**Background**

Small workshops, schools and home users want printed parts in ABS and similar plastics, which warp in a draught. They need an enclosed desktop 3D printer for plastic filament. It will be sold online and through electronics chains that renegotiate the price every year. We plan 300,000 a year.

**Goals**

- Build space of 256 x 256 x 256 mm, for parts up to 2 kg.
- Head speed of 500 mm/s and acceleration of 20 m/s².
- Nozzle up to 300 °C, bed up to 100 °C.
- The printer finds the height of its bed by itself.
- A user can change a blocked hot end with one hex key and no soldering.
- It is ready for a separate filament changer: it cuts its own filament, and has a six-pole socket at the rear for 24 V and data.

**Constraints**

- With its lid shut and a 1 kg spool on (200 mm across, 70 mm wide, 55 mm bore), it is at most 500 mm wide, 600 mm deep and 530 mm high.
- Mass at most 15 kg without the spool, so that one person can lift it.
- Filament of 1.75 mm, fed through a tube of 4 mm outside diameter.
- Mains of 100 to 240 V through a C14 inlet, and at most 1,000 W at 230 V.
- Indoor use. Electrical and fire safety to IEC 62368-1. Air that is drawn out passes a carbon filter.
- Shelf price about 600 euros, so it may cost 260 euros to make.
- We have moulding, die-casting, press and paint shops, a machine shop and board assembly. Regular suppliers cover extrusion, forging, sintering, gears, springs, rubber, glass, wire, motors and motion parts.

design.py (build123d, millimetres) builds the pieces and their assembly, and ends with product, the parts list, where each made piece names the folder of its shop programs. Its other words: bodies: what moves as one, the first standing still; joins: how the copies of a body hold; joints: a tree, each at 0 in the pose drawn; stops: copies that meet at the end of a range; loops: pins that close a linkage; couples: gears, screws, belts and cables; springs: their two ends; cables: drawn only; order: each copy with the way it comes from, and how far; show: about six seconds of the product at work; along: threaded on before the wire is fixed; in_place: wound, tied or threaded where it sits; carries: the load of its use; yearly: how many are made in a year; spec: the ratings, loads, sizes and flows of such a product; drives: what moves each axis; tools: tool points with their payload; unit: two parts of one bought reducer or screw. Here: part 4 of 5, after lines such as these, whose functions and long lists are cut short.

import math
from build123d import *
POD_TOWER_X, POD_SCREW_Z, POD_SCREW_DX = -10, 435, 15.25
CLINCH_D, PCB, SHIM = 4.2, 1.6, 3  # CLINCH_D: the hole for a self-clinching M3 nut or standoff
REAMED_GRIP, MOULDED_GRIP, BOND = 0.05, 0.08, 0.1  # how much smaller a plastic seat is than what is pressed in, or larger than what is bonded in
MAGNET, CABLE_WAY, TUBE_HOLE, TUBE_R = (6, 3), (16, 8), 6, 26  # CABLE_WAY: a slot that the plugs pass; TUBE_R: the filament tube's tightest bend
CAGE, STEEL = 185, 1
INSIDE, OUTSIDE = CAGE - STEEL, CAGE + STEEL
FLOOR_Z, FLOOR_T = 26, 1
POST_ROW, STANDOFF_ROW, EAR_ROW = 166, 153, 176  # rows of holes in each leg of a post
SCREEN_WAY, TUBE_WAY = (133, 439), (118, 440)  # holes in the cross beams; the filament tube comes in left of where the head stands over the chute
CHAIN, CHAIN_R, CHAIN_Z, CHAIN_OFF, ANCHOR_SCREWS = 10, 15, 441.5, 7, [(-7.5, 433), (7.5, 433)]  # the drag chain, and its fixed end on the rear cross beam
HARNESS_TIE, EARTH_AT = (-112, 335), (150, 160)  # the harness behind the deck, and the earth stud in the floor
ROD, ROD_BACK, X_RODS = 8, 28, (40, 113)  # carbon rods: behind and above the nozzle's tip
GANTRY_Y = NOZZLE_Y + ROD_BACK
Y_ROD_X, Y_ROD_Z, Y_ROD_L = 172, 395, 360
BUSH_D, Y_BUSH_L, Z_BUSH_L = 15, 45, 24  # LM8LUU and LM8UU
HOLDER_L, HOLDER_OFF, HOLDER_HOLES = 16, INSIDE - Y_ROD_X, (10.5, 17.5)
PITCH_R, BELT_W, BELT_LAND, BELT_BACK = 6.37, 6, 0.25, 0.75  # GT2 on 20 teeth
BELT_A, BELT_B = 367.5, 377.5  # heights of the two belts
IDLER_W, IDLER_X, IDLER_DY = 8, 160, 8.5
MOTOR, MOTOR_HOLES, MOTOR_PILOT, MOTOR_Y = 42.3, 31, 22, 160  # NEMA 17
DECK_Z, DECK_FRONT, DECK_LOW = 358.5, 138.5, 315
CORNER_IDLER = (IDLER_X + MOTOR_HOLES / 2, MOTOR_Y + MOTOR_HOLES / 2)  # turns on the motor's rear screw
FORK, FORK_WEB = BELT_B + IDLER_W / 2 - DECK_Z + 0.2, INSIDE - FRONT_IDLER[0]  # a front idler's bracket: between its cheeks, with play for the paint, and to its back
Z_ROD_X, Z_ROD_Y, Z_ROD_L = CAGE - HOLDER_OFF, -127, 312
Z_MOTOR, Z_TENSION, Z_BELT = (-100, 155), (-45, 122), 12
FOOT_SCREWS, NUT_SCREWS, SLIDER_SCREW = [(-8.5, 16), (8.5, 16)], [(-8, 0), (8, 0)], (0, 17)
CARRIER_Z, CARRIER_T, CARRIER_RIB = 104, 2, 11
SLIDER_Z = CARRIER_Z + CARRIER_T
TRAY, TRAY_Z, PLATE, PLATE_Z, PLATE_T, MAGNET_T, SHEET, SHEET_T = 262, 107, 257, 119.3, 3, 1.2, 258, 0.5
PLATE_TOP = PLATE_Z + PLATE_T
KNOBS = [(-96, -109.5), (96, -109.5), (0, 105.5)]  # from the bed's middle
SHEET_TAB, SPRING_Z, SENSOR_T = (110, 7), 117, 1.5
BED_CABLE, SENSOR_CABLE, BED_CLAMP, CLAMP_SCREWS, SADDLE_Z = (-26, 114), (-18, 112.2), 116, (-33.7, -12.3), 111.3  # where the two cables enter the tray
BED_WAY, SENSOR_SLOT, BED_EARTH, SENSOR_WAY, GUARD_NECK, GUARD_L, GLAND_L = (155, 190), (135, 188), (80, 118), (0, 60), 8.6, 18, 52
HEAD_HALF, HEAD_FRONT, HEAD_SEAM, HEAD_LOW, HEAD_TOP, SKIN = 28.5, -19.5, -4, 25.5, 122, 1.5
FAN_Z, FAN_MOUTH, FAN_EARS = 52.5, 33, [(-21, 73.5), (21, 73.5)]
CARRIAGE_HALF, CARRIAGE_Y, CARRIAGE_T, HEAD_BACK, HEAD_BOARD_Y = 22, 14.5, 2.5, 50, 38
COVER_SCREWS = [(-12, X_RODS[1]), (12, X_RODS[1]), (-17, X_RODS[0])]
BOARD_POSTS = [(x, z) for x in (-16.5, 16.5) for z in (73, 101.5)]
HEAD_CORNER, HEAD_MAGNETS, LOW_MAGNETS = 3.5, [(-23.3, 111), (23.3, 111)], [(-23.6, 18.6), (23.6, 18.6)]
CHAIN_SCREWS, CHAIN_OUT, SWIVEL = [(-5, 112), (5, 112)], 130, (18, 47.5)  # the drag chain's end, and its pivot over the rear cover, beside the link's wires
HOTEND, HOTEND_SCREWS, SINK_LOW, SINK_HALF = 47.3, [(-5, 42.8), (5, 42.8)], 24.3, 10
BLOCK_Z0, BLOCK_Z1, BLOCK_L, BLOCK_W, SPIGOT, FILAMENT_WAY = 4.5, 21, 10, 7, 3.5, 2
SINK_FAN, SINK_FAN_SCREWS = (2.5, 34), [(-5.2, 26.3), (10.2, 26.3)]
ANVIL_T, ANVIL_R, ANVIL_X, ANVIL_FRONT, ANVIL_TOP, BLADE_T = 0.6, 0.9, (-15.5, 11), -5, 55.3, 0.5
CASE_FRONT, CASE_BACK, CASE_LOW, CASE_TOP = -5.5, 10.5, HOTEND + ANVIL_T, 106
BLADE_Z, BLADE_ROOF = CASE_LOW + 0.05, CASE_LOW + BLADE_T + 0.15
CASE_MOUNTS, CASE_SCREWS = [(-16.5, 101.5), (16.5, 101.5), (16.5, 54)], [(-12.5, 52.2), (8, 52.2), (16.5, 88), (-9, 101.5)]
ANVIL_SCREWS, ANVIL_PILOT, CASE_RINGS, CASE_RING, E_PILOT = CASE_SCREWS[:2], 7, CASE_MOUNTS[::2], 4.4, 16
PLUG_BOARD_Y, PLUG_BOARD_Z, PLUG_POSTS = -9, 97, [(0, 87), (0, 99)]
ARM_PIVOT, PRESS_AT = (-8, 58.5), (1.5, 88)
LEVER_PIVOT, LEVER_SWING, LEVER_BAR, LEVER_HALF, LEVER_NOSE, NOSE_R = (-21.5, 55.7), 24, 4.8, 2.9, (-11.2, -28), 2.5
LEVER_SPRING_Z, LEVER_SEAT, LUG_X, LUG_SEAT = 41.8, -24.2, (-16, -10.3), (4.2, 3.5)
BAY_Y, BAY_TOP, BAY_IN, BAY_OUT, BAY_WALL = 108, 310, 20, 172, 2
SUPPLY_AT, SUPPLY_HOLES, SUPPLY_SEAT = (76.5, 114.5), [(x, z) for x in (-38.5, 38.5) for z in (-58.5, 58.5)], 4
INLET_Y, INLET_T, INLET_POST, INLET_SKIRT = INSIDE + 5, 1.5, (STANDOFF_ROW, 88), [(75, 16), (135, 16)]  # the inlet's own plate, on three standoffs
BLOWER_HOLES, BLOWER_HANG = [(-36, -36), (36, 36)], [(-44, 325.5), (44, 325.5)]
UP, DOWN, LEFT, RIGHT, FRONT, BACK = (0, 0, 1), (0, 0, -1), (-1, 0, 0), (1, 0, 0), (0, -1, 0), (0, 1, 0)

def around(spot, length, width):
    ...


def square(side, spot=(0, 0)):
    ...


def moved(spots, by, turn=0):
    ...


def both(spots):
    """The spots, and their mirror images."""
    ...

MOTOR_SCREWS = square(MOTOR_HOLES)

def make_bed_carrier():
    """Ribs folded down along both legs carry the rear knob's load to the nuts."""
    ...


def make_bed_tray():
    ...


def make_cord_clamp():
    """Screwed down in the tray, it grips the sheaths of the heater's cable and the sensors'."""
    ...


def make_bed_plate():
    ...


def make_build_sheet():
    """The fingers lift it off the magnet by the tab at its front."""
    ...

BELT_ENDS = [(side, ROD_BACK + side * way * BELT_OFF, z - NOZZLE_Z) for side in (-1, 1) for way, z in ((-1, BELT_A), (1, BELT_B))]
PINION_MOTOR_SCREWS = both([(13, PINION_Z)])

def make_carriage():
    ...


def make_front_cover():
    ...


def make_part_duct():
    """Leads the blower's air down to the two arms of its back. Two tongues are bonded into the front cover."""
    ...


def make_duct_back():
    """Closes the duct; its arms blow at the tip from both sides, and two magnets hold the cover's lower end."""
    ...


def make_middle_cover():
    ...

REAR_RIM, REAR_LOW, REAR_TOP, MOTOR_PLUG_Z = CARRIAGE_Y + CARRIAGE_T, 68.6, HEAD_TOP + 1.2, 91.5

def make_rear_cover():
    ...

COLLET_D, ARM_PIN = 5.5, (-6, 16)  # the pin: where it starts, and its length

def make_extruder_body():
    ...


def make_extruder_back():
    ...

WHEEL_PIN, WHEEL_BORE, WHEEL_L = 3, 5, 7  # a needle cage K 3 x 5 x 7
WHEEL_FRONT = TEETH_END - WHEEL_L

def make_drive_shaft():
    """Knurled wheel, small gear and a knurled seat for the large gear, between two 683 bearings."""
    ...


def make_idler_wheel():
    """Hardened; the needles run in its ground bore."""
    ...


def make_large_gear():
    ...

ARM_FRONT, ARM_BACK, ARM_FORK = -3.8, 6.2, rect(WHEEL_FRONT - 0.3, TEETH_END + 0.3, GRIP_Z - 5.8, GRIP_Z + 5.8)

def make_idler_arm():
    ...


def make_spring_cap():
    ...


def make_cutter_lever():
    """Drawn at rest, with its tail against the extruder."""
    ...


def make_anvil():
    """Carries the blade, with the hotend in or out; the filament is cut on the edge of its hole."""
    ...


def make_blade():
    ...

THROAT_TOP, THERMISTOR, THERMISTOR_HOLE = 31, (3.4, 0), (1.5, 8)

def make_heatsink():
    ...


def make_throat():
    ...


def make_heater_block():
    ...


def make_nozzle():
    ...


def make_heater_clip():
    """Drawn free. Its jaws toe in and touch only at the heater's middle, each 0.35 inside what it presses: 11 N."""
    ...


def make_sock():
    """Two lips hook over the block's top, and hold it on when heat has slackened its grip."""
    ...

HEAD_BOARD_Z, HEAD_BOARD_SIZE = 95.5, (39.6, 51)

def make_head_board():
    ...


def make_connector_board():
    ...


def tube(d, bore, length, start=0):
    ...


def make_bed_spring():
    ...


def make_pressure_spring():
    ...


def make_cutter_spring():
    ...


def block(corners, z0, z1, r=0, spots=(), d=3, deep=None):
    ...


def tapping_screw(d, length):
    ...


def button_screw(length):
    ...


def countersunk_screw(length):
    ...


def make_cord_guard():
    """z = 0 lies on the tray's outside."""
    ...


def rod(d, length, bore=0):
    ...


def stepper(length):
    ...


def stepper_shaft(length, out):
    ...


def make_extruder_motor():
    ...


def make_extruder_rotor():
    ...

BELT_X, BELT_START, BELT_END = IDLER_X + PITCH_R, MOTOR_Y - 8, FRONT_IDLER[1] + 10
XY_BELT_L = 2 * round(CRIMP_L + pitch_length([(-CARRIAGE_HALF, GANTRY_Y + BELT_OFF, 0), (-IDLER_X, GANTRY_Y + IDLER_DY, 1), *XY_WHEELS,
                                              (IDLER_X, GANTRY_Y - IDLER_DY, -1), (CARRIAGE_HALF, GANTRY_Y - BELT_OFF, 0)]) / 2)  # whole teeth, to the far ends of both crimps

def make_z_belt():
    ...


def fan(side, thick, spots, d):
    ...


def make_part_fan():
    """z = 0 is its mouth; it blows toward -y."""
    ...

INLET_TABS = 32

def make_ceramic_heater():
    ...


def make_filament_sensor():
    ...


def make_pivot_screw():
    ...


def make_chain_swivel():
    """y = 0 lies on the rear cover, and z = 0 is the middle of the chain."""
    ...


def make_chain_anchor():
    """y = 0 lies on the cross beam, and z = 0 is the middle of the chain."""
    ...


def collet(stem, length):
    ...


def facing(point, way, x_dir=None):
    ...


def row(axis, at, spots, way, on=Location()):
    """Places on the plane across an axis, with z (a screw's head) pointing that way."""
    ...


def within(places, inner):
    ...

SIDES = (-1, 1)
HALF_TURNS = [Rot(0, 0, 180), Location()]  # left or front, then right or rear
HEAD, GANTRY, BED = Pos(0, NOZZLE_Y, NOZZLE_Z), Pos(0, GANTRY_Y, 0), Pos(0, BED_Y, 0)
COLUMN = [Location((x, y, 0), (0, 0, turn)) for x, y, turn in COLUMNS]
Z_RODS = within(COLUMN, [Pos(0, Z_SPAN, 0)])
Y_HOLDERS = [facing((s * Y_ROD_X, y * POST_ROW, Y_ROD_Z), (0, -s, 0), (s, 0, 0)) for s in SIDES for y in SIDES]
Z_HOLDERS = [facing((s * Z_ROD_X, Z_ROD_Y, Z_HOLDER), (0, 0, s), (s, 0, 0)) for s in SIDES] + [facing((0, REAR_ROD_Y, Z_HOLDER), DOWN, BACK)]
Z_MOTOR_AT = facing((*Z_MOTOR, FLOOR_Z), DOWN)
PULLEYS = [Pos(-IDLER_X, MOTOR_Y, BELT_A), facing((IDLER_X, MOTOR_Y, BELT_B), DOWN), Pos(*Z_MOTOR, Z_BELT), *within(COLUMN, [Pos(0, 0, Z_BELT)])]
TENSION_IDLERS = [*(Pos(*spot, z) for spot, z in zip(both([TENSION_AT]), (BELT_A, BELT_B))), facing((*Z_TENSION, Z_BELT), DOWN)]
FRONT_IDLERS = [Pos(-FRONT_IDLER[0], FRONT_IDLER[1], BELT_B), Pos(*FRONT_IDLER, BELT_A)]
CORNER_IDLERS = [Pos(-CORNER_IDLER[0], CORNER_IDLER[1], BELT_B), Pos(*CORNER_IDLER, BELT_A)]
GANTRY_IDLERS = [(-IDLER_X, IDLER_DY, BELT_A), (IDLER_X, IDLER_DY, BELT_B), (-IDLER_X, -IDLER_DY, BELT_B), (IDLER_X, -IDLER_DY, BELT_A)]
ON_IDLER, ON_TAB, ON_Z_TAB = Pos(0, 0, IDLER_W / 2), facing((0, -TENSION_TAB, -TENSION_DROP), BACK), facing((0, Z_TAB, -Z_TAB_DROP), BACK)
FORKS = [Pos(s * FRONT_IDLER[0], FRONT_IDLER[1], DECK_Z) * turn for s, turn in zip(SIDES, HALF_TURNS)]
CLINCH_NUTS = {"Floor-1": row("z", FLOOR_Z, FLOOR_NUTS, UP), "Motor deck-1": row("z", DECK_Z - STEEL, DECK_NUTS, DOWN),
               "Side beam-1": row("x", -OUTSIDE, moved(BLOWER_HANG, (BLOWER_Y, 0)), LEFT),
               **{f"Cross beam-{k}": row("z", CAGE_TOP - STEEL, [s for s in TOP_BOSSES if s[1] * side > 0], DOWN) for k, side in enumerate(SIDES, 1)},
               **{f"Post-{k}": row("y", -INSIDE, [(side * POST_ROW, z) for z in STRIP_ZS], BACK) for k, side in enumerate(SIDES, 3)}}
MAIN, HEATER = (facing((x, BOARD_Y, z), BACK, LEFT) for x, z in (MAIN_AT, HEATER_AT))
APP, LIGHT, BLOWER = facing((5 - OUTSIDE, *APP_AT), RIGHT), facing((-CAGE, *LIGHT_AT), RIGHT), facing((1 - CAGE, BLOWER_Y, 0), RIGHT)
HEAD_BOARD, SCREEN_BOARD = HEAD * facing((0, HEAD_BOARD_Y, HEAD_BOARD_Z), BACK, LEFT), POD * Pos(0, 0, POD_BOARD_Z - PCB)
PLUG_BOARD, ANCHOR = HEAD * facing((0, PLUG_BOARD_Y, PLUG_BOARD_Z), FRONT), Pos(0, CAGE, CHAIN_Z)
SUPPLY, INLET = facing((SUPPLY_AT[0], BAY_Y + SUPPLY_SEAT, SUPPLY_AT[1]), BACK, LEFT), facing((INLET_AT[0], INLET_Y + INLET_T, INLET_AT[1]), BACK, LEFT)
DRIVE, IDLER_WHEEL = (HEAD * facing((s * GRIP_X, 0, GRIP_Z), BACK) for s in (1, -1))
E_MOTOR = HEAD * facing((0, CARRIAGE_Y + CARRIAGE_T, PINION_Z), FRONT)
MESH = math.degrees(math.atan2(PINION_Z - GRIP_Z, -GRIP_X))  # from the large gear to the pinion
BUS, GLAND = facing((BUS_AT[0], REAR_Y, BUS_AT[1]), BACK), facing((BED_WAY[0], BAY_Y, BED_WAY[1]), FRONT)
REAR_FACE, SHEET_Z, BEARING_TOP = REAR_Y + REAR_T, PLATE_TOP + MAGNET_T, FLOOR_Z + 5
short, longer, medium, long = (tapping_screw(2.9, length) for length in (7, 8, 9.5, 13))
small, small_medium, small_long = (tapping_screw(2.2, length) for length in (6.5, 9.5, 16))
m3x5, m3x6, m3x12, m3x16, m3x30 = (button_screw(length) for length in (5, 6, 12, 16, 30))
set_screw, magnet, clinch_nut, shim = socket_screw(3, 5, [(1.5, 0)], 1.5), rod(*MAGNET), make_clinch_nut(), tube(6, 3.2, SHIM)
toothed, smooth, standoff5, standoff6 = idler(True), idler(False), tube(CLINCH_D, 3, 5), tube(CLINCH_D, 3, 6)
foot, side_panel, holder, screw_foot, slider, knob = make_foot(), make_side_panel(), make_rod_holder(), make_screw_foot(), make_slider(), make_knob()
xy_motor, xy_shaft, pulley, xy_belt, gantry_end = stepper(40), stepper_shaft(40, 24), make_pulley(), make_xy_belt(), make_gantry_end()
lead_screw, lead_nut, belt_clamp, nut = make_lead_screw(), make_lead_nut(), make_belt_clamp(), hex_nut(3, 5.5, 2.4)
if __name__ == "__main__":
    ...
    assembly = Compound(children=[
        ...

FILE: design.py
        TENSION_IDLERS[0] * ON_IDLER * m3x12,  # Short idler screw-1
        *[at * ON_IDLER * m3x16 for at in TENSION_IDLERS[1:]],  # Long idler screw
        FORKS[0] * Pos(0, 0, -STEEL) * tube(CLINCH_D, 3, 16),  # High fork standoff-1
        FORKS[1] * Pos(0, 0, -STEEL) * standoff6,  # Low fork standoff-1
        FORKS[0] * Pos(0, 0, FORK + STEEL) * m3x16,  # Short fork screw-1
        FORKS[1] * Pos(0, 0, FORK + STEEL) * button_screw(25),  # Long fork screw-1
        *[at * toothed for at in CORNER_IDLERS],  # Corner idler
        Pos(-CORNER_IDLER[0], CORNER_IDLER[1], DECK_Z) * tube(6, 3.2, 15),  # Long spacer-1
        Pos(*CORNER_IDLER, DECK_Z) * tube(6, 3.2, 5),  # Short spacer-1
        FRONT_IDLERS[1] * ON_IDLER * tube(6, 3.2, BELT_B - BELT_A),  # Fork spacer-1
        *[at * shim for at in within(CORNER_IDLERS, [ON_IDLER]) + within(TENSION_IDLERS[1:], [Pos(0, 0, -IDLER_W / 2 - SHIM)])],  # Shim
        CORNER_IDLERS[0] * ON_IDLER * Pos(0, 0, SHIM) * m3x30,  # Long corner screw-1
        CORNER_IDLERS[1] * ON_IDLER * Pos(0, 0, SHIM) * button_screw(20),  # Short corner screw-1
        *[at * xy_belt for at in (Pos(0, 0, BELT_A), Location((0, 0, BELT_B), (0, 180, 0)))],  # XY belt
        *[facing((s * Y_ROD_X, -Y_ROD_L / 2, Y_ROD_Z), BACK) * rod(ROD, Y_ROD_L) for s in SIDES],  # Y rod
        *[facing((s * Y_ROD_X, POST_ROW - HOLDER_L / 2, Y_ROD_Z), FRONT) * tube(18, ROD - MOULDED_GRIP, 7) for s in SIDES],  # Y stop
        *[at * holder for at in Y_HOLDERS + Z_HOLDERS],  # Rod holder
        *[at * medium for at in within(Y_HOLDERS + Z_HOLDERS, row("x", HOLDER_OFF + STEEL, [(h, 0) for h in HOLDER_HOLES], RIGHT))],  # Holder screw
        # gantry
        *[GANTRY * turn * gantry_end for turn in HALF_TURNS],  # Gantry end
        *[GANTRY * facing((s * Y_ROD_X, -Y_BUSH_L / 2, Y_ROD_Z), BACK) * rod(BUSH_D, Y_BUSH_L, ROD + 0.04) for s in SIDES],  # Y ball bush
        *[HEAD * facing((-168, ROD_BACK, z), RIGHT) * rod(ROD, 336, 6) for z in X_RODS],  # Carbon rod
        *[GANTRY * Pos(*at) * toothed for at in GANTRY_IDLERS[:2]],  # Gantry idler
        *[GANTRY * Pos(*at) * smooth for at in GANTRY_IDLERS[2:]],  # Gantry back idler
        *[GANTRY * Pos(x, y, BELT_A + (IDLER_W / 2 if z == BELT_A else -IDLER_W / 2)) * tube(5, 3.1, BELT_B - BELT_A) for x, y, z in GANTRY_IDLERS],  # Idler spacer
        *[GANTRY * Pos(x, y, BELT_A - 7) * rod(3, 24) for x, y, _ in GANTRY_IDLERS],  # Idler pin
        # Z drive and bed
        Z_MOTOR_AT * stepper(34),  # Z motor-1
        Z_MOTOR_AT * stepper_shaft(34, 17.5),  # Z motor shaft-1
        *[at * m3x5 for at in row("z", FLOOR_T, MOTOR_SCREWS, UP, Z_MOTOR_AT)],  # Z motor screw with thread lock
        Pos(0, 0, Z_BELT) * make_z_belt(),  # Z belt-1
        *[at * Pos(0, 0, FLOOR_Z) * screw_foot for at in COLUMN],  # Screw foot
        *[at * short for at in within(COLUMN, row("z", FLOOR_Z - FLOOR_T, FOOT_SCREWS, DOWN))],  # Foot screw
        *[at * Pos(0, 0, FLOOR_Z) * rod(16, 5, 8.6) for at in COLUMN],  # Z bearing outer ring
        *[at * Pos(0, 0, FLOOR_Z) * tube(8.5, 5, 5) for at in COLUMN],  # Z bearing inner ring
        *[at * Pos(0, 0, FLOOR_Z - 2.5) * tube(8, 5.1, 2.5) for at in COLUMN],  # Pulley shim
        *[at * Pos(0, 0, BEARING_TOP) * lead_screw for at in COLUMN],  # Lead screw
        *[at * Pos(0, 0, CARRIER_Z) * lead_nut for at in COLUMN],  # Lead nut
        *[at * Pos(0, 0, FLOOR_Z) * rod(ROD, Z_ROD_L) for at in Z_RODS],  # Z rod
        *[at * Pos(0, 0, SLIDER_Z) * rod(BUSH_D, Z_BUSH_L, ROD + 0.04) for at in Z_RODS],  # Z ball bush
        *[at * Pos(0, 0, SLIDER_Z) * slider for at in COLUMN],  # Slider
        *[at * long for at in within(COLUMN, row("z", CARRIER_Z - 3.5, NUT_SCREWS, DOWN))],  # Nut screw
        *[at * medium for at in within(COLUMN, row("z", CARRIER_Z, [SLIDER_SCREW], DOWN))],  # Slider screw
        Pos(0, 0, CARRIER_Z) * make_bed_carrier(),  # Bed carrier-1
        BED * make_bed_tray(),  # Bed tray-1
        BED * Pos(0, 0, PLATE_Z) * make_bed_plate(),  # Bed plate-1
        BED * block(around((0, -2), 240, 196), PLATE_Z - 0.6, PLATE_Z, 5),  # Bed heater-1
        BED * block(square(PLATE), PLATE_TOP, SHEET_Z, 7),  # Magnet mat-1
        BED * Pos(0, 0, SHEET_Z) * make_build_sheet(),  # Build sheet-1
        *[at * rod(4, 25) for at in row("z", PLATE_TOP, KNOBS, DOWN, BED)],  # Bed stud

        *[at * tube(12, 4.5, SENSOR_T) for at in row("z", CARRIER_Z, KNOBS, DOWN, BED)],  # Force sensor
        *[at * make_bed_spring() for at in row("z", SLIDER_Z, KNOBS, UP, BED)],  # Bed spring
        *[at * knob for at in row("z", CARRIER_Z, KNOBS, UP, BED)],  # Knob
        *[at * tube(5, 4, 6, -6) for at in row("z", CARRIER_Z - SENSOR_T, KNOBS, UP, BED)],  # Knob insert
        BED * make_cord_clamp(),  # Cord clamp-1
        *[at * medium for at in row("z", TRAY_Z, [(BED_CLAMP, y) for y in CLAMP_SCREWS], DOWN, BED)],  # Cord clamp screw
        BED * facing((TRAY / 2, *BED_CABLE), RIGHT) * make_cord_guard(),  # Cord guard-1
        # head
        HEAD * make_carriage(),  # Carriage-1
        *[HEAD * facing((s * (CARRIAGE_HALF - 12.2), ROD_BACK, z), (s, 0, 0)) * rod(12, 12, ROD + 0.06) for s in SIDES for z in X_RODS],  # X bush
        *[HEAD * Location((s * CARRIAGE_HALF, y, z), (0, 0, 90 - 90 * s)) * belt_clamp for s, y, z in BELT_ENDS],  # Belt clamp
        HEAD * make_front_cover(),  # Front cover-1
        HEAD * make_part_duct(),  # Part duct-1
        HEAD * make_duct_back(),  # Duct back-1
        HEAD * facing((0, HEAD_FRONT + SKIN, FAN_Z), FRONT) * make_part_fan(),  # Part fan-1
        *[at * small for at in row("y", HEAD_FRONT + SKIN + 10, FAN_EARS, BACK, HEAD)],  # Part fan screw
        *[at * magnet for way in (FRONT, BACK) for at in row("y", HEAD_SEAM, HEAD_MAGNETS + LOW_MAGNETS, way, HEAD)],  # Cover magnet
        HEAD * make_middle_cover(),  # Middle cover-1
        *[at * small for at in row("y", CARRIAGE_Y - SKIN, COVER_SCREWS, FRONT, HEAD)],  # Middle cover screw
        HEAD * make_rear_cover(),  # Rear cover-1
        HEAD_BOARD * make_head_board(),  # Head board-1
        *[at * small_medium for at in row("y", HEAD_BOARD_Y + PCB + 2, BOARD_POSTS, BACK, HEAD)],  # Rear cover screw
        HEAD * Pos(0, HEAD_BACK, CHAIN_OUT) * make_chain_swivel(),  # Chain swivel-1
        *[at * small for at in row("y", HEAD_BACK + 2, CHAIN_SCREWS, BACK, HEAD)],  # Swivel screw
        ANCHOR * make_chain_anchor(),  # Chain anchor-1
        *[at * short for at in row("y", OUTSIDE, ANCHOR_SCREWS, BACK)],  # Anchor screw
        PLUG_BOARD * make_connector_board(),  # Connector board-1
        *[at * small for at in row("y", PLUG_BOARD_Y - PCB, PLUG_POSTS, FRONT, HEAD)],  # Connector board screw
        E_MOTOR * make_extruder_motor(),  # Extruder motor-1
        E_MOTOR * Rot(0, 0, MESH) * make_extruder_rotor(),  # Extruder rotor-1
        *[at * countersunk_screw(6) for at in row("y", CARRIAGE_Y, PINION_MOTOR_SCREWS, FRONT, HEAD)],  # Extruder motor screw
        HEAD * make_extruder_body(),  # Extruder body-1
        HEAD * make_extruder_back(),  # Extruder back-1
        *[at * small for at in row("y", CASE_BACK + 2, CASE_SCREWS, BACK, HEAD)],  # Extruder back screw
        *[at * tapping_screw(2.2, 25) for at in row("y", CASE_FRONT, CASE_MOUNTS, FRONT, HEAD)],  # Extruder screw
        DRIVE * make_drive_shaft(),  # Drive shaft-1
        DRIVE * Rot(0, 0, -MESH) * make_large_gear(),  # Large gear-1
        *[DRIVE * Pos(0, 0, z) * rod(7, 3, 4.4) for z in (-6, CASE_BACK)],  # Shaft bearing outer ring
        *[DRIVE * Pos(0, 0, z) * tube(4.3, 3, 3) for z in (-6, CASE_BACK)],  # Shaft bearing inner ring
        HEAD * make_idler_arm(),  # Idler arm-1
        IDLER_WHEEL * make_idler_wheel(),  # Idler wheel-1
        IDLER_WHEEL * Pos(0, 0, WHEEL_FRONT) * rod(WHEEL_BORE - 0.01, WHEEL_L, WHEEL_PIN + 0.01),  # Needle cage-1
        IDLER_WHEEL * Pos(0, 0, ARM_FRONT) * rod(WHEEL_PIN, ARM_BACK - ARM_FRONT),  # Wheel pin-1
        row("y", ARM_PIN[0], [ARM_PIVOT], BACK, HEAD)[0] * rod(2, ARM_PIN[1]),  # Arm pin-1
        row("x", -20, [PRESS_AT], LEFT, HEAD)[0] * set_screw,  # Pressure screw-1
        row("x", -14, [PRESS_AT], LEFT, HEAD)[0] * make_spring_cap(),  # Spring cap-1
        row("x", -14, [PRESS_AT], RIGHT, HEAD)[0] * make_pressure_spring(),  # Pressure spring-1
        HEAD * Pos(0, 0, CASE_TOP) * collet(COLLET_D, 5.8),  # Tube collet-1
        HEAD * make_filament_sensor(),  # Filament sensor-1
        HEAD * make_cutter_lever(),  # Cutter lever-1
        row("y", LEVER_HALF + 0.15, [LEVER_PIVOT], FRONT, HEAD)[0] * tube(4, 3, 6, -6),  # Lever insert-1
        row("y", -LEVER_HALF - 0.05, [LEVER_PIVOT], FRONT, HEAD)[0] * make_pivot_screw(),  # Lever screw-1
        HEAD * facing((LEVER_SEAT, 0, LEVER_SPRING_Z), RIGHT) * make_cutter_spring(),  # Cutter spring-1
        HEAD * make_anvil(),  # Anvil-1
        *[at * small for at in row("y", ANVIL_FRONT - ANVIL_T, ANVIL_SCREWS, FRONT, HEAD)],  # Anvil screw
        HEAD * Pos(0, 0, BLADE_Z) * make_blade(),  # Blade-1
        HEAD * make_heatsink(),  # Heatsink-1
        *[at * tube(4, 3, 6, -6) for at in row("y", 4, HOTEND_SCREWS, FRONT, HEAD)],  # Hotend insert
        *[at * m3x12 for at in row("y", -4, HOTEND_SCREWS, FRONT, HEAD)],  # Hotend screw
        HEAD * make_throat(),  # Throat-1
        HEAD * make_heater_block(),  # Heater block-1
        HEAD * make_nozzle(),  # Nozzle-1
        HEAD * make_ceramic_heater(),  # Ceramic heater-1
        HEAD * Pos(*THERMISTOR, BLOCK_Z1 - 7) * tube(1.45, 0, 7),  # Thermistor-1
        HEAD * make_heater_clip(),  # Heater clip-1
        HEAD * make_sock(),  # Sock-1
        HEAD * facing((SINK_HALF, *SINK_FAN), RIGHT) * fan(20, 10, square(15.4), 2.4),  # Hotend fan-1
        *[at * small_long for at in row("x", SINK_HALF + 10, SINK_FAN_SCREWS, RIGHT, HEAD)],  # Hotend fan screw
    ])


# ================================================================ the product
def made(folder, material, finish, **more):
    return {"folder": folder, "material": material, "finish": finish, **more}


def bought(name, material, finish, grams, **more):
    return {"bought": name, "material": material, "finish": finish, "grams": grams, **more}


def standard(names, size, finish="blackened steel"):
    return {name: {"bought": size, "finish": finish} for name in names.split(", ")}


def thread(start, end, d=3, male=False, pitch=None):
    return {"male": male, "d": d, "pitch": pitch or {3: 0.5, 4: 0.7}[d], "from": list(start), "to": list(end)}


def tapped(spots, z0, z1):
    return [thread((x, y, z0), (x, y, z1)) for x, y in spots]


def copies(name, *numbers):
    """copies("Post", 4) gives all four, copies("Post", 2, 3) the second to the third."""
    first, last = (1, *numbers)[-2:] if numbers else (1, 1)
    return [f"{name}-{k}" for k in range(first, last + 1)]


def ones(names):
    return [name if name[0] == "@" or name[-1].isdigit() else name + "-1" for name in names.split(", ")]


def put(what, way=UP, travel=40, *more):
    """A step: from that way and distance, or along several (way, distance) moves, counted from its place outward."""
    step = {"put": ones(what) if isinstance(what, str) else what}
    legs = [(way, travel), *zip(more[::2], more[1::2])]
    return {**step, "path": [[c * far for c in along] for along, far in legs]} if more else {**step, "from": list(way), "travel": travel}


def group(name, *steps):
    return {"group": name, "steps": list(steps)}


NUT_HOSTS = {f"Clinch nut-{k}": host for k, host in enumerate((host for host, places in CLINCH_NUTS.items() for _ in places), 1)}


def nuts(host, way):
    return put([nut for nut in NUT_HOSTS if NUT_HOSTS[nut] == host], way, 10)


def clinched(host, pressed_in, *way):
    """A stamping gets its nuts, studs and standoffs on the bench, and then goes to its place."""
    return group(host, put(host), *pressed_in), put("@" + host, *way)


def set_screws(*pulleys):
    return [put(f"{SET_SCREW}-{2 * k - 1 + n}", tuple(way), 8) for k in pulleys for n, way in enumerate((Plane(PULLEYS[k - 1]).x_dir, Plane(PULLEYS[k - 1]).y_dir))]


def at(place, x=0, y=0, z=0):
    return [round(c, 2) for c in (place * Pos(x, y, z)).position]


def hinge(name, on, moves, point, axis, **more):
    return {"name": name, "type": "hinge", "on": on, "moves": moves, "at": point, "axis": list(axis), **more}


def slide(name, on, moves, point, axis, travel, **more):
    return {"name": name, "type": "slide", "on": on, "moves": moves, "at": point, "axis": list(axis), "range": travel, **more}


def lead(d, body, *corners, finish="black rubber", r=None):
    """A cable's points and directions along a way with round corners, of radius r. A corner (body, point) changes the body that carries it."""
    bodies, points = [], []
    for corner in corners:
        body, corner = corner if isinstance(corner[0], str) else (body, corner)
        bodies.append(body)
        points.append(Vector(*corner))
    runs = [b - a for a, b in zip(points, points[1:])]
    through = [(bodies[0], points[0], runs[0])]
    for k, (before, after) in enumerate(zip(runs, runs[1:]), 1):
        cut = min((r or 3.6 * d) * math.tan(math.radians(before.get_angle(after)) / 2) + 0.5,
                  before.length * (0.95 if k == 1 else 0.49), after.length * (0.95 if k == len(runs) - 1 else 0.49))
        through += [(bodies[k], points[k] - before.normalized() * cut, before), (bodies[k], points[k] + after.normalized() * cut, after)]
    through.append((bodies[-1], points[-1], runs[-1]))
    return {"d": d, "finish": finish, "through": [[b, [round(c, 2) for c in p], [round(c, 3) for c in w.normalized()]] for b, p, w in through]}


def threaded(d, *lengths, finish="black rubber"):
    """One cable along the ways of several that follow each other: it runs inside those that are thicker."""
    return {"d": d, "finish": finish, "through": [point for k, each in enumerate(lengths) for point in each["through"][k > 0:]]}


def curve_to(body, point, way):
    """A free length of a threaded cable: it curves to that point, and passes it that way."""
    return lead(0, body, tuple(Vector(*point) - Vector(way)), point)


def belt_legs(side, z, rotor):
    """The two travelling legs of a belt, each as four cords side by side: from the carriage, round a gantry idler, to the standing runs."""
    legs, y, reach = [], GANTRY_Y, PITCH_R + 0.55
    for k in range(4):
        level = z + (k - 1.5) * BELT_W / 4
        for out, way, r, end in ((side, 1, reach, BELT_START), (-side, -1, PITCH_R + 0.05, BELT_END)):
            line, turn = y + way * (IDLER_DY - r), out * (IDLER_X + r)
            through = [["head", [out * CARRIAGE_HALF, line, level], [out, 0, 0]], ["gantry", [out * IDLER_X, line, level], [out, 0, 0]],
                       ["gantry", [turn, y + way * IDLER_DY, level], [0, way, 0]], ["frame", [turn, end, level], [0, way, 0]]]
            if way > 0 and k == 1:
                through.append([rotor, [turn, MOTOR_Y, level], [0, 1, 0]])
            legs.append({"d": BELT_W / 4, "finish": "black rubber", "through": through})
    return legs


# Keyed sockets on the boards: x and y from the board's middle
SOCKETS = {
    "main": {"supply": (-52, -6), "heater": (-54, 20), "right motor": (-30, 35), "head": (2, 35), "left motor": (30, 35), "application": (54, 22), "bus": (54, 3),
             "blower": (55, -18), "Z motor": (-30, -35), "exhaust": (30, -36), "board fan": (44, -36)},
    "heater": {"mains": (-12, -38), "bed": (-12, 38), "sensors": (15, 38), "main": (15, -38)},
    "application": {"main": (29, 12), "screen": (-28, 12), "camera": (-30, -12), "light": (31, -12), "antenna": (-3, 7)},
    "head": {"harness": (11.1, 21.9), "link": (-7.3, 21.9), "motor": (16.2, MOTOR_PLUG_Z - HEAD_BOARD_Z)},
    "connector": {"link": (0, 11.9), "heater": (9.4, 2.4), "hotend fan": (9.4, -8.6), "sensor": (-9.4, 3), "part fan": (-9.4, -8.6)},
    "screen": {"application": (POD_TOWER_X, -4.5)},
    "light": {"application": (54, 0)},
}


def socket(name, plug, z=9, by=(0, 0)):
    place = {"main": MAIN, "heater": HEATER, "application": APP, "head": HEAD_BOARD, "connector": PLUG_BOARD, "screen": SCREEN_BOARD, "light": LIGHT * Pos(0, 0, 5 - PCB)}[name]
    return at(place, *moved([by], SOCKETS[name][plug])[0], z)


def out_of(name, plug, far, z=9):
    """A lead's first two corners: in the socket, and that far over the board."""
    return socket(name, plug, z), socket(name, plug, far)


def terminal(k, far):
    return at(SUPPLY, -34.5 + 9.5 * k, -72, 19), at(SUPPLY, -34.5 + 9.5 * k, -72, far)


def to_sensor(x, y, shift):
    """A lead from the end of the sensors' cable, down through the tray, and under the carrier to a force sensor."""
    level, (u, v), (dx, dy) = CARRIER_Z - SENSOR_T / 2, (SENSOR_WAY[0], SENSOR_WAY[1] + shift), (1, 0) if y > 0 else (0, 1)
    return lead(1, "bed", *(at(BED, *c) for c in (SENSOR_FORK, (u, v, BED_CABLE[1]), (u, v, level), (x + 28 * dx, y + 28 * dy, level), (x + 5.5 * dx, y + 5.5 * dy, level))))


def up_to_plate(x, y):
    return at(BED, x, *BED_CABLE), at(BED, x, y, BED_CABLE[1]), at(BED, x, y, PLATE_Z - 0.6)


def in_head(d, name, plug, by, *corners, **more):
    """A lead from a flat-lying socket of the head or connector board, along corners from the nozzle's tip."""
    return lead(d, "head", socket(name, plug, PLUG_LEVEL, by), *(at(HEAD, *c) for c in corners), **more)


def link(k):
    """A third of the link's fourteen wires: over the carriage, and down through the middle cover."""
    x, rear, front = 5.5 + 2.2 * k, HEAD_BOARD_Y + PLUG_LEVEL, PLUG_BOARD_Y - PLUG_LEVEL
    return in_head(1.8, "head", "link", (-SOCKETS["head"]["link"][0] - x, 2), (x, rear, 127.5), (x, 8, 127.5), (x, -3, 118.3), (x - 4, front, 118.3), (x - 4, front, 111))


def to_hotend(pin, y, *end):
    """From the connector board, down between the hotend fan and the cover, in a glass-fibre sleeve."""
    z = PLUG_BOARD_Z + SOCKETS["connector"]["heater"][1] + pin
    return in_head(1, "connector", "heater", (2, pin), (24.5, PLUG_BOARD_Y - PLUG_LEVEL, z), (24.5, y, 78), (23, y, 26), (18.5, y, 22.6), *end, finish="white plastic")


def mains(k):
    """From a tab of the inlet to the supply, in a loop that lets the inlet be wired before its plate is screwed on."""
    (y, colour), far = MAINS[k], 34.5 + 2.5 * k
    deep = BAY_Y + SUPPLY_SEAT + far - INLET_Y - INLET_T
    return lead(2, "frame", at(INLET, -12, y, -INLET_TABS), at(INLET, -12, y, deep), at(INLET, 50, y, deep), at(SUPPLY, 21.5, -72, far), *terminal(k, far)[::-1], finish=colour)


def bed_core(k):
    """Live or neutral, from the heater board through the bed cable's sheath to the heater."""
    pole, x = (-3.8, 3.8)[k], (100, 94)[k]
    to_gland = lead(1.5, "frame", *(socket("heater", "bed", z, (0, pole)) for z in (11, 28 + 3 * k)), (BED_WAY[0], 145 + 3 * k, BED_WAY[1]), (BED_WAY[0], 118, BED_WAY[1]))
    return threaded(1.5, to_gland, BED_SHEATH, lead(1.5, "bed", at(BED, 110, *BED_CABLE), *up_to_plate(x, -80)), finish=MAINS[k][1])


GREY, DARK, BLACK, LIGHT_GREY, STEEL_PAINT = "#4a4a4a plastic", "#1e1e1e plastic", "#161616 plastic", "#b4b4b4 plastic", "#1c1c1c paint"
XY_MOTOR, Z_STEPPER = "NEMA 17 stepper motor, 40 long, 0.42 N m, 1.7 A, with socket", "NEMA 17 stepper motor, 34 long, 0.26 N m, 1.3 A, shaft 17.5 long"
E_STEPPER, LEAD_SET = "round stepper motor 36 x 17, 0.1 N m, 0.9 A, with 9-tooth pinion", "lead screw Tr8 x 2, 304 long, with flanged nut"
TOOTHED, SMOOTH = "GT2 idler, 20 teeth, on two ball bearings, bore 3", "smooth idler 11.2 for GT2, on two ball bearings, bore 3"
ROTORS = {"left rotor": "XY motor shaft-1", "right rotor": "XY motor shaft-2", "Z rotor": "Z motor shaft-1"}
SCREWS = ["left screw", "right screw", "rear screw"]
MOTOR_PLUG, SENSOR_FORK, SET_SCREW = DECK_Z - STEEL - 35.5, (66, 96, BED_CABLE[1]), "Pulley set screw with thread lock"
BED_SAG, BESIDE = (185, 25, 95), 6  # the bed cable hangs in an open loop beside the bed: its lowest point, and how far inside it the sensors' cable runs
PLUG_LEVEL, BEHIND, CHAIN_Y = PCB + 2.2, 189.5, CAGE - CHAIN_OFF  # BEHIND: between the chassis and the rear panel
MAINS = ((8, "brown plastic"), (-8, "blue plastic"), (0, "green plastic"))  # the inlet's tabs: live, neutral, earth
HARNESS_SLEEVE = lead(5, "frame", *out_of("main", "head", 50), (HARNESS_TIE[0], 170, 250), (HARNESS_TIE[0], 186.6, 295), (HARNESS_TIE[0], 186.6, 348), (-96, BEHIND, 376), (-74, BEHIND, 408), (-48, CHAIN_Y, 424), (-34, CHAIN_Y, CHAIN_Z), (12, CHAIN_Y, CHAIN_Z))
CHAIN_RUN = lead(CHAIN, "frame", (12, CHAIN_Y, CHAIN_Z), (24, CHAIN_Y, CHAIN_Z), (178, CHAIN_Y - 16, CHAIN_Z), (169, CHAIN_Y - 44, CHAIN_Z), r=CHAIN_R + 5)
DRAG_CHAIN = threaded(CHAIN, CHAIN_RUN, curve_to("head", at(HEAD, *SWIVEL, CHAIN_OUT), (-3, 2, 0)), finish="black plastic")
HARNESS_END = [curve_to("head", at(HEAD, 2, SWIVEL[1], CHAIN_OUT + 1), (-3, -1, 0)), curve_to("head", socket("head", "harness", PLUG_LEVEL, (0, 2)), DOWN)]
TUBE_LOOP = lead(4, "frame", *((-TUBE_WAY[0], y, TUBE_WAY[1]) for y in (REAR_FACE + 5, 162)), *((-163, y, z) for y, z in ((155, 441), (80, 451), (-60, 451))), (-115, -60, 452), r=TUBE_R)
TUBE_END = lead(4, "head", at(HEAD, -70, 0, 137), at(HEAD, 0, 0, 137), at(HEAD, 0, 0, CASE_TOP - 5), r=TUBE_R)
BED_SHEATH = threaded(6, lead(6, "frame", at(GLAND, z=-10), at(GLAND, z=GLAND_L)), curve_to("bed", at(BED, *BED_SAG), FRONT),
                      *(curve_to("bed", at(BED, x, *BED_CABLE), LEFT) for x in (TRAY / 2 + GUARD_L, 110)))

product = {
    "name": "Enclosed CoreXY filament 3D printer",
    "yearly": 300000,
    "pieces": {
        **{name: made(name.lower().replace(" ", "_"), material, finish) for names, material, finish in (
            ("Floor, Post, Side beam, Cross beam, Motor deck, Idler bracket, Cutter stop, Tensioner, Z tensioner, Rear panel, Bed carrier", "steel DC01", STEEL_PAINT),
            ("Blower plate", "aluminium 5052-H32", STEEL_PAINT), ("Inlet plate", "galvanised steel DX51D", "zinc steel"), ("Chute lip", "stainless steel 304", "blackened steel"),
            ("Base, Side panel, Band, Sill, Top frame", "PC-ABS V0", GREY),
            ("Left inner wall, Right inner wall, Chute, Blower duct, Spool holder, Door catch, Pod shell", "PC-ABS V0", DARK),
            ("Middle cover, Rear cover", "PC-ABS V0", GREY), ("Knob", "PC-ABS", GREY), ("Part duct, Duct back", "PC V0", GREY), ("Front cover", "PC-ABS V0", LIGHT_GREY),
            ("Bed tray", "PC V0", LIGHT_GREY), ("Cord clamp", "PA6-GF30 V0", BLACK),
            ("Pod face", "ABS", "#7c7c7c plastic"), ("Keypad", "silicone", "#686868 rubber"), ("Screen lens", "PC", "smoked glass"), ("Light cover", "PC", "white plastic"),
            ("Rod holder, Screw foot, Slider, Gantry end, Carriage, Extruder body, Extruder back, Cutter lever", "PA6-GF30", BLACK),
            ("Foot", "rubber EPDM", "black rubber"), ("Sock", "silicone", "black rubber"), ("Large gear", "acetal (POM)", "#d8c060 plastic"),
            ("Lower hinge, Upper hinge", "zinc", "#5a5a5a paint"), ("Door handle, Lid handle", "zinc", "#b9b9b9 paint"), ("Idler arm", "aluminium A380", "aluminium"),
            ("Bed plate", "aluminium 5052-H32", "aluminium"), ("Build sheet", "spring steel", "#8a7c52 paint"), ("Heatsink", "aluminium 6063-T6", "aluminium"),  # the sheet's paint is PEI
            ("Drive shaft", "stainless steel 303", "stainless steel"), ("Throat, Nozzle", "stainless steel 304", "nickel"), ("Heater block", "copper", "nickel"),
            ("Spring cap", "cold-heading steel C10C", "zinc steel"), ("Blade, Anvil", "stainless steel 420", "stainless steel"), ("Idler wheel", "bearing steel 100Cr6", "ground steel"),
            ("Tension spring, Z tension spring, Bed spring, Pressure spring, Cutter spring", "spring steel", "steel"),
            ("Main board, Heater board, Application board, Head board, Connector board, Screen board, Light board", "FR4", "green plastic"),
        ) for name in names.split(", ")},
        "Heater clip": made("heater_clip", "stainless spring steel 301", "stainless steel", flexible=True),
        **standard("Panel screw, Band screw, Chute screw, Foot screw, Anchor screw", "TAPPING 2.9x7"), **standard("Main board screw, Heater board screw, Duct screw, Wall screw", "TAPPING 2.9x8"),
        **standard("Panel foot screw, Cord clamp screw, Light screw, Holder screw, Slider screw", "TAPPING 2.9x9.5"), **standard("Handle screw, Nut screw", "TAPPING 2.9x13"),
        **standard("Exhaust fan screw", "TAPPING 4.8x13"), **standard("Board fan screw", "TAPPING 3.9x16"),
        **standard("Part fan screw, Middle cover screw, Extruder back screw, Anvil screw, Swivel screw, Connector board screw, Bus socket screw", "TAPPING 2.2x6.5"), **standard("Pod screw", "TAPPING 2.2x8"),
        **standard("Pod mounting screw, Rear cover screw", "TAPPING 2.2x9.5"), **standard("Wiper screw, Hotend fan screw", "TAPPING 2.2x16"),
        **standard("Extruder screw", "TAPPING 2.2x25"), **standard("Inlet screw", "ISO10642 M3x10"),
        # The screws of the idlers, the tensioners, the blower and the extruder's motor are set with thread lock too.
        **standard("Base screw, Top screw, Z lock screw, XY motor screw with thread lock, Z motor screw with thread lock", "ISO7380 M3x5"),
        **standard("Rear screw, Supply screw, Blower screw, Duct mounting screw, Camera screw, Application board screw, Lock screw, Sill screw, Band end screw, Inlet plate screw", "ISO7380 M3x6"),
        **standard("Spool holder screw, Short idler screw, Hotend screw", "ISO7380 M3x12"), **standard("Long idler screw, Short fork screw", "ISO7380 M3x16"),
        **standard("Short corner screw", "ISO7380 M3x20"), **standard("Long fork screw", "ISO7380 M3x25"), **standard("Long corner screw", "ISO7380 M3x30"),
        **standard("Extruder motor screw", "ISO10642 M3x6"), **standard(SET_SCREW + ", Pressure screw", "ISO4026 M3x5"),
        **standard("Inlet nut, Earth nut", "ISO4032 M3", "zinc steel"), **standard("Coupler nut", "ISO4032 M6", "zinc steel"), **standard("Clinch nut", "CLINCH M3", "zinc steel"),
        **standard("Hinge washer", "NYLON M4", "black plastic"), **standard("Handle washer", "NYLON M3", "black plastic"),
        **standard("Rear standoff", "STANDOFF M3x10", "zinc steel"), **standard("Z standoff, Skirt standoff, Low fork standoff", "STANDOFF M3x6", "zinc steel"),
        **standard("Board standoff, Post standoff, Low standoff", "STANDOFF M3x5", "zinc steel"), **standard("High standoff", "STANDOFF M3x12", "zinc steel"),
        **standard("High fork standoff", "STANDOFF M3x16", "zinc steel"), **standard("Spring stud", "STUD M4x30", "zinc steel"),
        **standard("Z spring stud", "STUD M3x10", "zinc steel"), **standard("Earth stud", "STUD M3x8", "zinc steel"), **standard("Bed stud", "STUD M4x25", "zinc steel"),
        **standard("Knob insert", "INSERT M4x6", "brass"), **standard("Hotend insert, Lever insert", "INSERT M3x6", "brass"), **standard("Door magnet, Cover magnet", "MAGNET 6x3", "nickel"),
        **standard("Arm pin", "ISO2338 2x16", "steel"), "Wheel pin": bought("hardened dowel pin 3 m6 x 10, steel, ISO 8734", "hardened steel", "ground steel", 0.55),
        "Needle cage": bought("needle roller bearing cage K 3 x 5 x 7, greased", "bearing steel", "ground steel", 0.3),
        **standard("Z bearing outer ring, Z bearing inner ring", "BEARING 625", "steel"), **standard("Shaft bearing outer ring, Shaft bearing inner ring", "BEARING 683", "steel"),
        "Idler pin": bought("grooved pin ISO 8745 3 x 24, grooved at its lower end", "steel", "steel", 1.3),
        "Hinge screw": bought("glass screw M4 x 8, wafer head 10 with a nylon face", "steel", "#3c3c3c paint", 1.5, threads=[thread((0, 0, 0), (0, 0, -8), 4, True)]),
        "Lever screw": bought("shoulder screw 4 x 6, thread M3 x 7", "steel", "blackened steel", 1.7, threads=[thread((0, 0, -6), (0, 0, -13), 3, True)]),
        "Door glass": bought("tempered tinted glass 322 x 355 x 3, drilled", "glass", "smoked glass", 856),
        "Lid glass": bought("tempered tinted glass 346 x 346 x 3", "glass", "smoked glass", 897),
        "Display": bought("LCD 2.7 inch, 192 x 64 dots, SPI, 3.3 V, with backlight", "glass", "#0b0f0e plastic", 16),
        "XY motor": bought(XY_MOTOR, "steel", "black paint", 270, threads=tapped(MOTOR_SCREWS, 0, -4.5)),
        "XY motor shaft": bought(XY_MOTOR, "stainless steel", "ground steel", 10),
        "Z motor": bought(Z_STEPPER, "steel", "black paint", 212, threads=tapped(MOTOR_SCREWS, 0, -4.5)),
        "Z motor shaft": bought(Z_STEPPER, "stainless steel", "ground steel", 8),
        "Extruder motor": bought(E_STEPPER, "steel", "black paint", 68, threads=tapped(both([(13, 0)]), 0, -5)),
        "Extruder rotor": bought(E_STEPPER, "steel", "steel", 1.1),
        "Pulley": bought("GT2 pulley, 20 teeth, bore 5", "aluminium", "aluminium", 6, threads=[thread((2.5, 0, 8), (8, 0, 8)), thread((0, 2.5, 8), (0, 8, 8))]),
        **{name: bought(TOOTHED, "aluminium", "aluminium", 3.5) for name in ("Front idler", "Corner idler", "Gantry idler")},
        **{name: bought(SMOOTH, "aluminium", "aluminium", 3.5) for name in ("Tension idler", "Gantry back idler")},
        "XY belt": bought(f"GT2 belt, 2 mm pitch, 6 wide, open, cut to {XY_BELT_L}", "rubber", "black rubber", 11, flexible=True),
        "Z belt": bought("GT2 belt, 2 mm pitch, 6 wide, endless, 1094 long", "rubber", "black rubber", 9, flexible=True),
        "Belt clamp": bought("crimped end for GT2 belt", "brass", "brass", 1),
        "Y rod": bought("hardened ground shaft 8 h6 x 360", "steel", "chrome", 142), "Z rod": bought("hardened ground shaft 8 h6 x 312", "steel", "chrome", 123),
        "Carbon rod": bought("ground carbon fibre tube 8 x 6 x 336", "carbon fibre", "#3a3a3a plastic", 11.5),
        "Y ball bush": bought("ball bush LM8LUU", "bearing steel", "ground steel", 31), "Z ball bush": bought("ball bush LM8UU", "bearing steel", "ground steel", 16),
        "X bush": bought("dry graphite bronze bush 8 x 12 x 12", "bronze", "bronze", 5),
        "Lead screw": bought(LEAD_SET, "stainless steel", "stainless steel", 92), "Lead nut": bought(LEAD_SET, "brass", "brass", 12),
        "Y stop": bought("push-on nylon collar 18 x 7 for a shaft of 8", "PA6", "black plastic", 1.6), "Wiper": bought("silicone sleeve 6.5 x 2.3 x 9, 250 C", "silicone", "#686868 rubber", 0.35),
        "Long spacer": bought("spacer 3.2 x 6 x 15", "aluminium", "aluminium", 0.8), "Short spacer": bought("spacer 3.2 x 6 x 5", "aluminium", "aluminium", 0.3),
        "Fork spacer": bought("spacer 3.2 x 6 x 10", "aluminium", "aluminium", 0.55), "Shim": bought("spacer 3.2 x 6 x 3", "aluminium", "aluminium", 0.16),
        "Idler spacer": bought("spacer 3.1 x 5 x 10", "aluminium", "aluminium", 0.3), "Pulley shim": bought("spacer 5.1 x 8 x 2.5", "steel", "steel", 0.6),
        "Cable tie": bought("cable tie 2.5 x 100, nylon, 80 N", "PA66", "black plastic", 0.2, flexible=True),
        "Earth tag": bought("toothed earth ring terminal M3", "brass", "tin", 0.2),
        "Tube collet": bought("push-in cartridge for 4 mm tube, with a barbed stem", "acetal", "black plastic", 0.4),
        "Tube coupler": bought("push-in fitting M6 for 4 mm tube", "brass", "black plastic", 2, threads=[thread((0, 0, 0), (0, 0, -6.5), 6, True, 1)]),
        "Grommet": bought("grommet for a slot 16 x 8 in 1 mm sheet", "rubber", "black rubber", 0.2), "Wall grommet": bought("grommet for a slot 16 x 8 in a 2 mm wall", "rubber", "black rubber", 0.2),
        "Tube grommet": bought("grommet for a hole of 6 in 1 mm sheet", "rubber", "black rubber", 0.1),
        "Cable gland": bought("cable gland M12 x 1.5 with spiral bend guard, cable 3.5 to 7 mm, nylon", "PA6", "black plastic", 5, threads=[thread((0, 0, 0), (0, 0, -8), 12, True, 1.5)]),
        "Gland nut": bought("nylon locknut M12 x 1.5", "PA6", "black plastic", 0.8, threads=[thread((0, 0, 0), (0, 0, 5), 12, False, 1.5)]),
        "Cord guard": bought("silicone bend guard for a 6 mm cable", "silicone", "black rubber", 0.9),
        "Chain anchor": bought("fixed end bracket for a drag chain 7 x 7", "PA66", "black plastic", 3), "Chain swivel": bought("swivelling end bracket for a drag chain 7 x 7, R15, with stops at 0 and 90 degrees", "PA66", "black plastic", 2),
        "Bus socket": bought("six-pole panel socket, 3 mm pitch, 5 A, with its lead", "PA66", "black plastic", 3),
        "Power supply": bought("mains power supply 100-240 V to 24 V, 6.5 A, 150 W, in a metal case", "aluminium", "aluminium", 480, threads=tapped(SUPPLY_HOLES, 0, 2)),
        "Mains inlet": bought("C14 mains inlet, 10 A, with a 6.3 A slow fuse and two-pole rocker switch, 250 V", "PA6", "black plastic", 30),
        "Exhaust fan": bought("fan 80 x 25, 24 V 2.4 W, four-wire", "PBT", "black plastic", 70),
        "Board fan": bought("fan 40 x 10, 24 V 1.2 W, four-wire", "PBT", "black plastic", 14),
        "Hotend fan": bought("fan 20 x 10, 24 V 1 W, four-wire", "PBT", "black plastic", 5),
        "Part fan": bought("blower 50 x 10, 24 V 3 W, four-wire", "PBT", "#303030 plastic", 17),
        "Side blower": bought("blower 94 x 33, 24 V 12 W, four-wire", "PBT", "black plastic", 170, threads=tapped(BLOWER_HOLES, 0, 6)),
        "Carbon filter": bought("activated carbon filter 80 x 80 x 18", "foam", "black plastic", 45),
        "Board filter": bought("activated carbon filter 40 x 40 x 6, in a plastic frame with the holes of a 40 fan", "foam", "black plastic", 5),
        "Camera": bought("camera module 1280 x 720, 5 V", "ABS", "black plastic", 10, threads=[thread((0, 0, z), (0, 6, z)) for z in (-7, 7)]),
        "Bed heater": bought("foil heater 220 V 900 W, for 100-240 V, with thermistor and thermal fuse", "polyimide", "#b06a1e plastic", 55),
        "Magnet mat": bought("flexible ferrite magnet 257 x 257 x 1.2, self-adhesive", "ferrite magnet", "black plastic", 285),
        "Force sensor": bought("piezo force ring 12 x 4.5 x 1.5", "brass", "brass", 1.1),
        "Ceramic heater": bought("ceramic heater 24 V 48 W, laid in boron nitride paste", "ceramic", "white plastic", 0.7), "Thermistor": bought("thermistor 100 k, 350 C, set in ceramic cement", "glass", "white plastic", 0.1),
        "Antenna": bought("self-adhesive 2.4 GHz antenna 40 x 8 with U.FL lead", "polyimide", "black plastic", 0.2),
        "Filament sensor": bought("Hall filament sensor, 3.3 V", "PBT", "black plastic", 0.6),
    },
    "bodies": {
        "frame": [],
        "gantry": [c for name, n in (("Gantry end", 2), ("Y ball bush", 2), ("Carbon rod", 2), ("Gantry idler", 2), ("Gantry back idler", 2), ("Idler spacer", 4), ("Idler pin", 4)) for c in copies(name, n)],
        "head": ones("Carriage, Front cover, Part duct, Duct back, Part fan, Middle cover, Rear cover, Head board, Connector board, Chain swivel, Extruder motor, Extruder body, "
                     "Extruder back, Arm pin, Pressure screw, Anvil, Lever insert, "
                     "Spring cap, Pressure spring, Tube collet, Filament sensor, Lever screw, Cutter spring, Heatsink, Throat, Heater block, Nozzle, Ceramic heater, Thermistor, Heater clip, Sock, Hotend fan")
        + [c for name, n in (("X bush", 4), ("Belt clamp", 4), ("Part fan screw", 2), ("Cover magnet", 8), ("Middle cover screw", 3), ("Rear cover screw", 4), ("Extruder motor screw", 2),
                             ("Swivel screw", 2), ("Connector board screw", 2), ("Anvil screw", 2),
                             ("Extruder back screw", 4), ("Extruder screw", 3), ("Shaft bearing outer ring", 2), ("Hotend insert", 2), ("Hotend screw", 2), ("Hotend fan screw", 2)) for c in copies(name, n)],
        "bed": ones("Bed carrier, Bed tray, Bed plate, Bed heater, Magnet mat, Build sheet, Earth stud-2, Earth tag-3, Earth nut-2, Cord clamp, Cord guard") + copies("Nut screw", 6) + copies("Cord clamp screw", 2)
        + [c for name in ("Lead nut", "Z ball bush", "Slider", "Slider screw", "Bed stud", "Force sensor", "Bed spring", "Knob", "Knob insert") for c in copies(name, 3)],
        **{body: [shaft, f"Pulley-{k}", *copies(SET_SCREW, 2 * k - 1, 2 * k)] for k, (body, shaft) in enumerate(ROTORS.items(), 1)},
        **{body: [f"Lead screw-{k}", f"Z bearing inner ring-{k}", f"Pulley shim-{k}", f"Pulley-{k + 3}", *copies(SET_SCREW, 2 * k + 5, 2 * k + 6)] for k, body in enumerate(SCREWS, 1)},
        "filament wheel": ones("Drive shaft, Large gear") + copies("Shaft bearing inner ring", 2),
        "extruder rotor": ones("Extruder rotor"), "idler arm": ones("Idler arm, Wheel pin, Needle cage"), "idler wheel": ones("Idler wheel"),
        "cutter lever": ones("Cutter lever"), "blade": ones("Blade"),
        "door": ones("Door glass, Lower hinge, Upper hinge, Door handle, Door catch, Door magnet") + copies("Hinge screw", 4) + copies("Hinge washer", 4)
        + copies("Handle screw", 2) + copies("Handle washer", 2),
        "lid": ones("Lid glass, Lid handle"),
    },
    "joins": [
        # spot welds; the posts count from the rear right, against the clock
        *[[piece, f"Post-{k}", "weld"] for piece, posts in (("Floor-1", (1, 2, 3, 4)), ("Side beam-1", (2, 3)), ("Side beam-2", (1, 4)), ("Cross beam-1", (3, 4)), ("Cross beam-2", (1, 2)),
                                                            ("Motor deck-1", (1, 2)), ("Idler bracket-1", (3,)), ("Idler bracket-2", (4,))) for k in posts],
        ["Cutter stop-1", "Side beam-1", "weld"],
        *[[f"Rear standoff-{k}", "Post-2" if k < 5 else "Post-1", "press"] for k in range(1, 9)],
        *[[c, host, "press"] for name, n, host in (("Board standoff", 2, "Side beam-1"), ("Foot", 4, "Base-1"), ("Bed stud", 3, "Bed plate-1"), ("Belt clamp", 4, "Carriage-1"),
                                                   ("Hotend insert", 2, "Extruder body-1"), ("Skirt standoff", 2, "Floor-1")) for c in copies(name, n)],
        *[[nut, host, "press"] for nut, host in NUT_HOSTS.items()],

        *[[f"{a}-{k}", f"{b}-{k}", "press"] for a, b, n in (("Spring stud", "Tensioner", 2), ("Knob insert", "Knob", 3), ("Z rod", "Screw foot", 3),
                                                            ("Z bearing outer ring", "Screw foot", 3), ("Z bearing inner ring", "Lead screw", 3), ("Y stop", "Y rod", 2))
          for k in range(1, n + 1)],
        *[[f"Idler pin-{k}", f"Gantry end-{2 - k % 2}", "press"] for k in range(1, 5)],
        # a fixture holds the Y holders' feet in one plane and at their distance while the rods are pressed in
        *[[f"Y rod-{(k + 1) // 2}", f"Rod holder-{k}", "press"] for k in range(1, 5)],
        *[[f"Z rod-{k}", f"Rod holder-{k + 4}", "press"] for k in range(1, 4)],
        # rods and bushes are bonded in a jig, where the rods line them up
        *[[f"Carbon rod-{a}", f"Gantry end-{b}", "glue"] for a in (1, 2) for b in (1, 2)],
        *[[f"{a}-{k}", f"{b}-{k}", "glue"] for a, b, n in (("Z ball bush", "Slider", 3), ("Y ball bush", "Gantry end", 2)) for k in range(1, n + 1)],
        *[[bush, "Carriage-1", "glue"] for bush in copies("X bush", 4)],
        *[[*ones(pair), "press"] for pair in (
            "Low standoff, Tensioner-1", "High standoff, Tensioner-2", "Z standoff, Z tensioner", "Z spring stud, Z tensioner", "Earth stud-1, Floor", "Earth stud-2, Bed plate",
            "Post standoff, Post-1", "High fork standoff, Idler bracket-1", "Low fork standoff, Idler bracket-2", "Lever insert, Extruder body",
            "Carbon filter, Right inner wall", "Large gear, Drive shaft", "Shaft bearing inner ring-1, Drive shaft", "Shaft bearing inner ring-2, Drive shaft",
            "Shaft bearing outer ring-1, Extruder body", "Shaft bearing outer ring-2, Extruder back", "Wheel pin, Idler arm", "Tube collet, Extruder body",
            "Throat, Heatsink", "Sock, Heater block")],
        ["Nozzle-1", "Heater block-1", "braze"], ["Throat-1", "Heater block-1", "braze"],
        *[[*ones(pair), "glue"] for pair in ("Lid handle, Lid glass", "Antenna, Band", "Screen lens, Pod face", "Display, Screen board", "Light board, Light cover", "Bed heater, Bed plate",
                                             "Magnet mat, Bed plate", "Filament sensor, Extruder body", "Thermistor, Heater block", "Part duct, Front cover", "Door magnet, Door catch",
                                             "Duct back, Part duct", "Chute lip, Chute")],
        *[[magnet, host, "glue"] for magnet, host in zip(copies("Cover magnet", 8), 2 * ones("Front cover") + 2 * ones("Duct back") + 4 * ones("Middle cover"))],
        *[[*pair, "magnet"] for pair in (ones("Build sheet, Magnet mat"), *zip(copies("Cover magnet", 4), copies("Cover magnet", 5, 8)))],
        ["Heater clip-1", "Heater block-1", "clamp"], ["Cable tie-1", "Motor deck-1", "tie"],
    ],
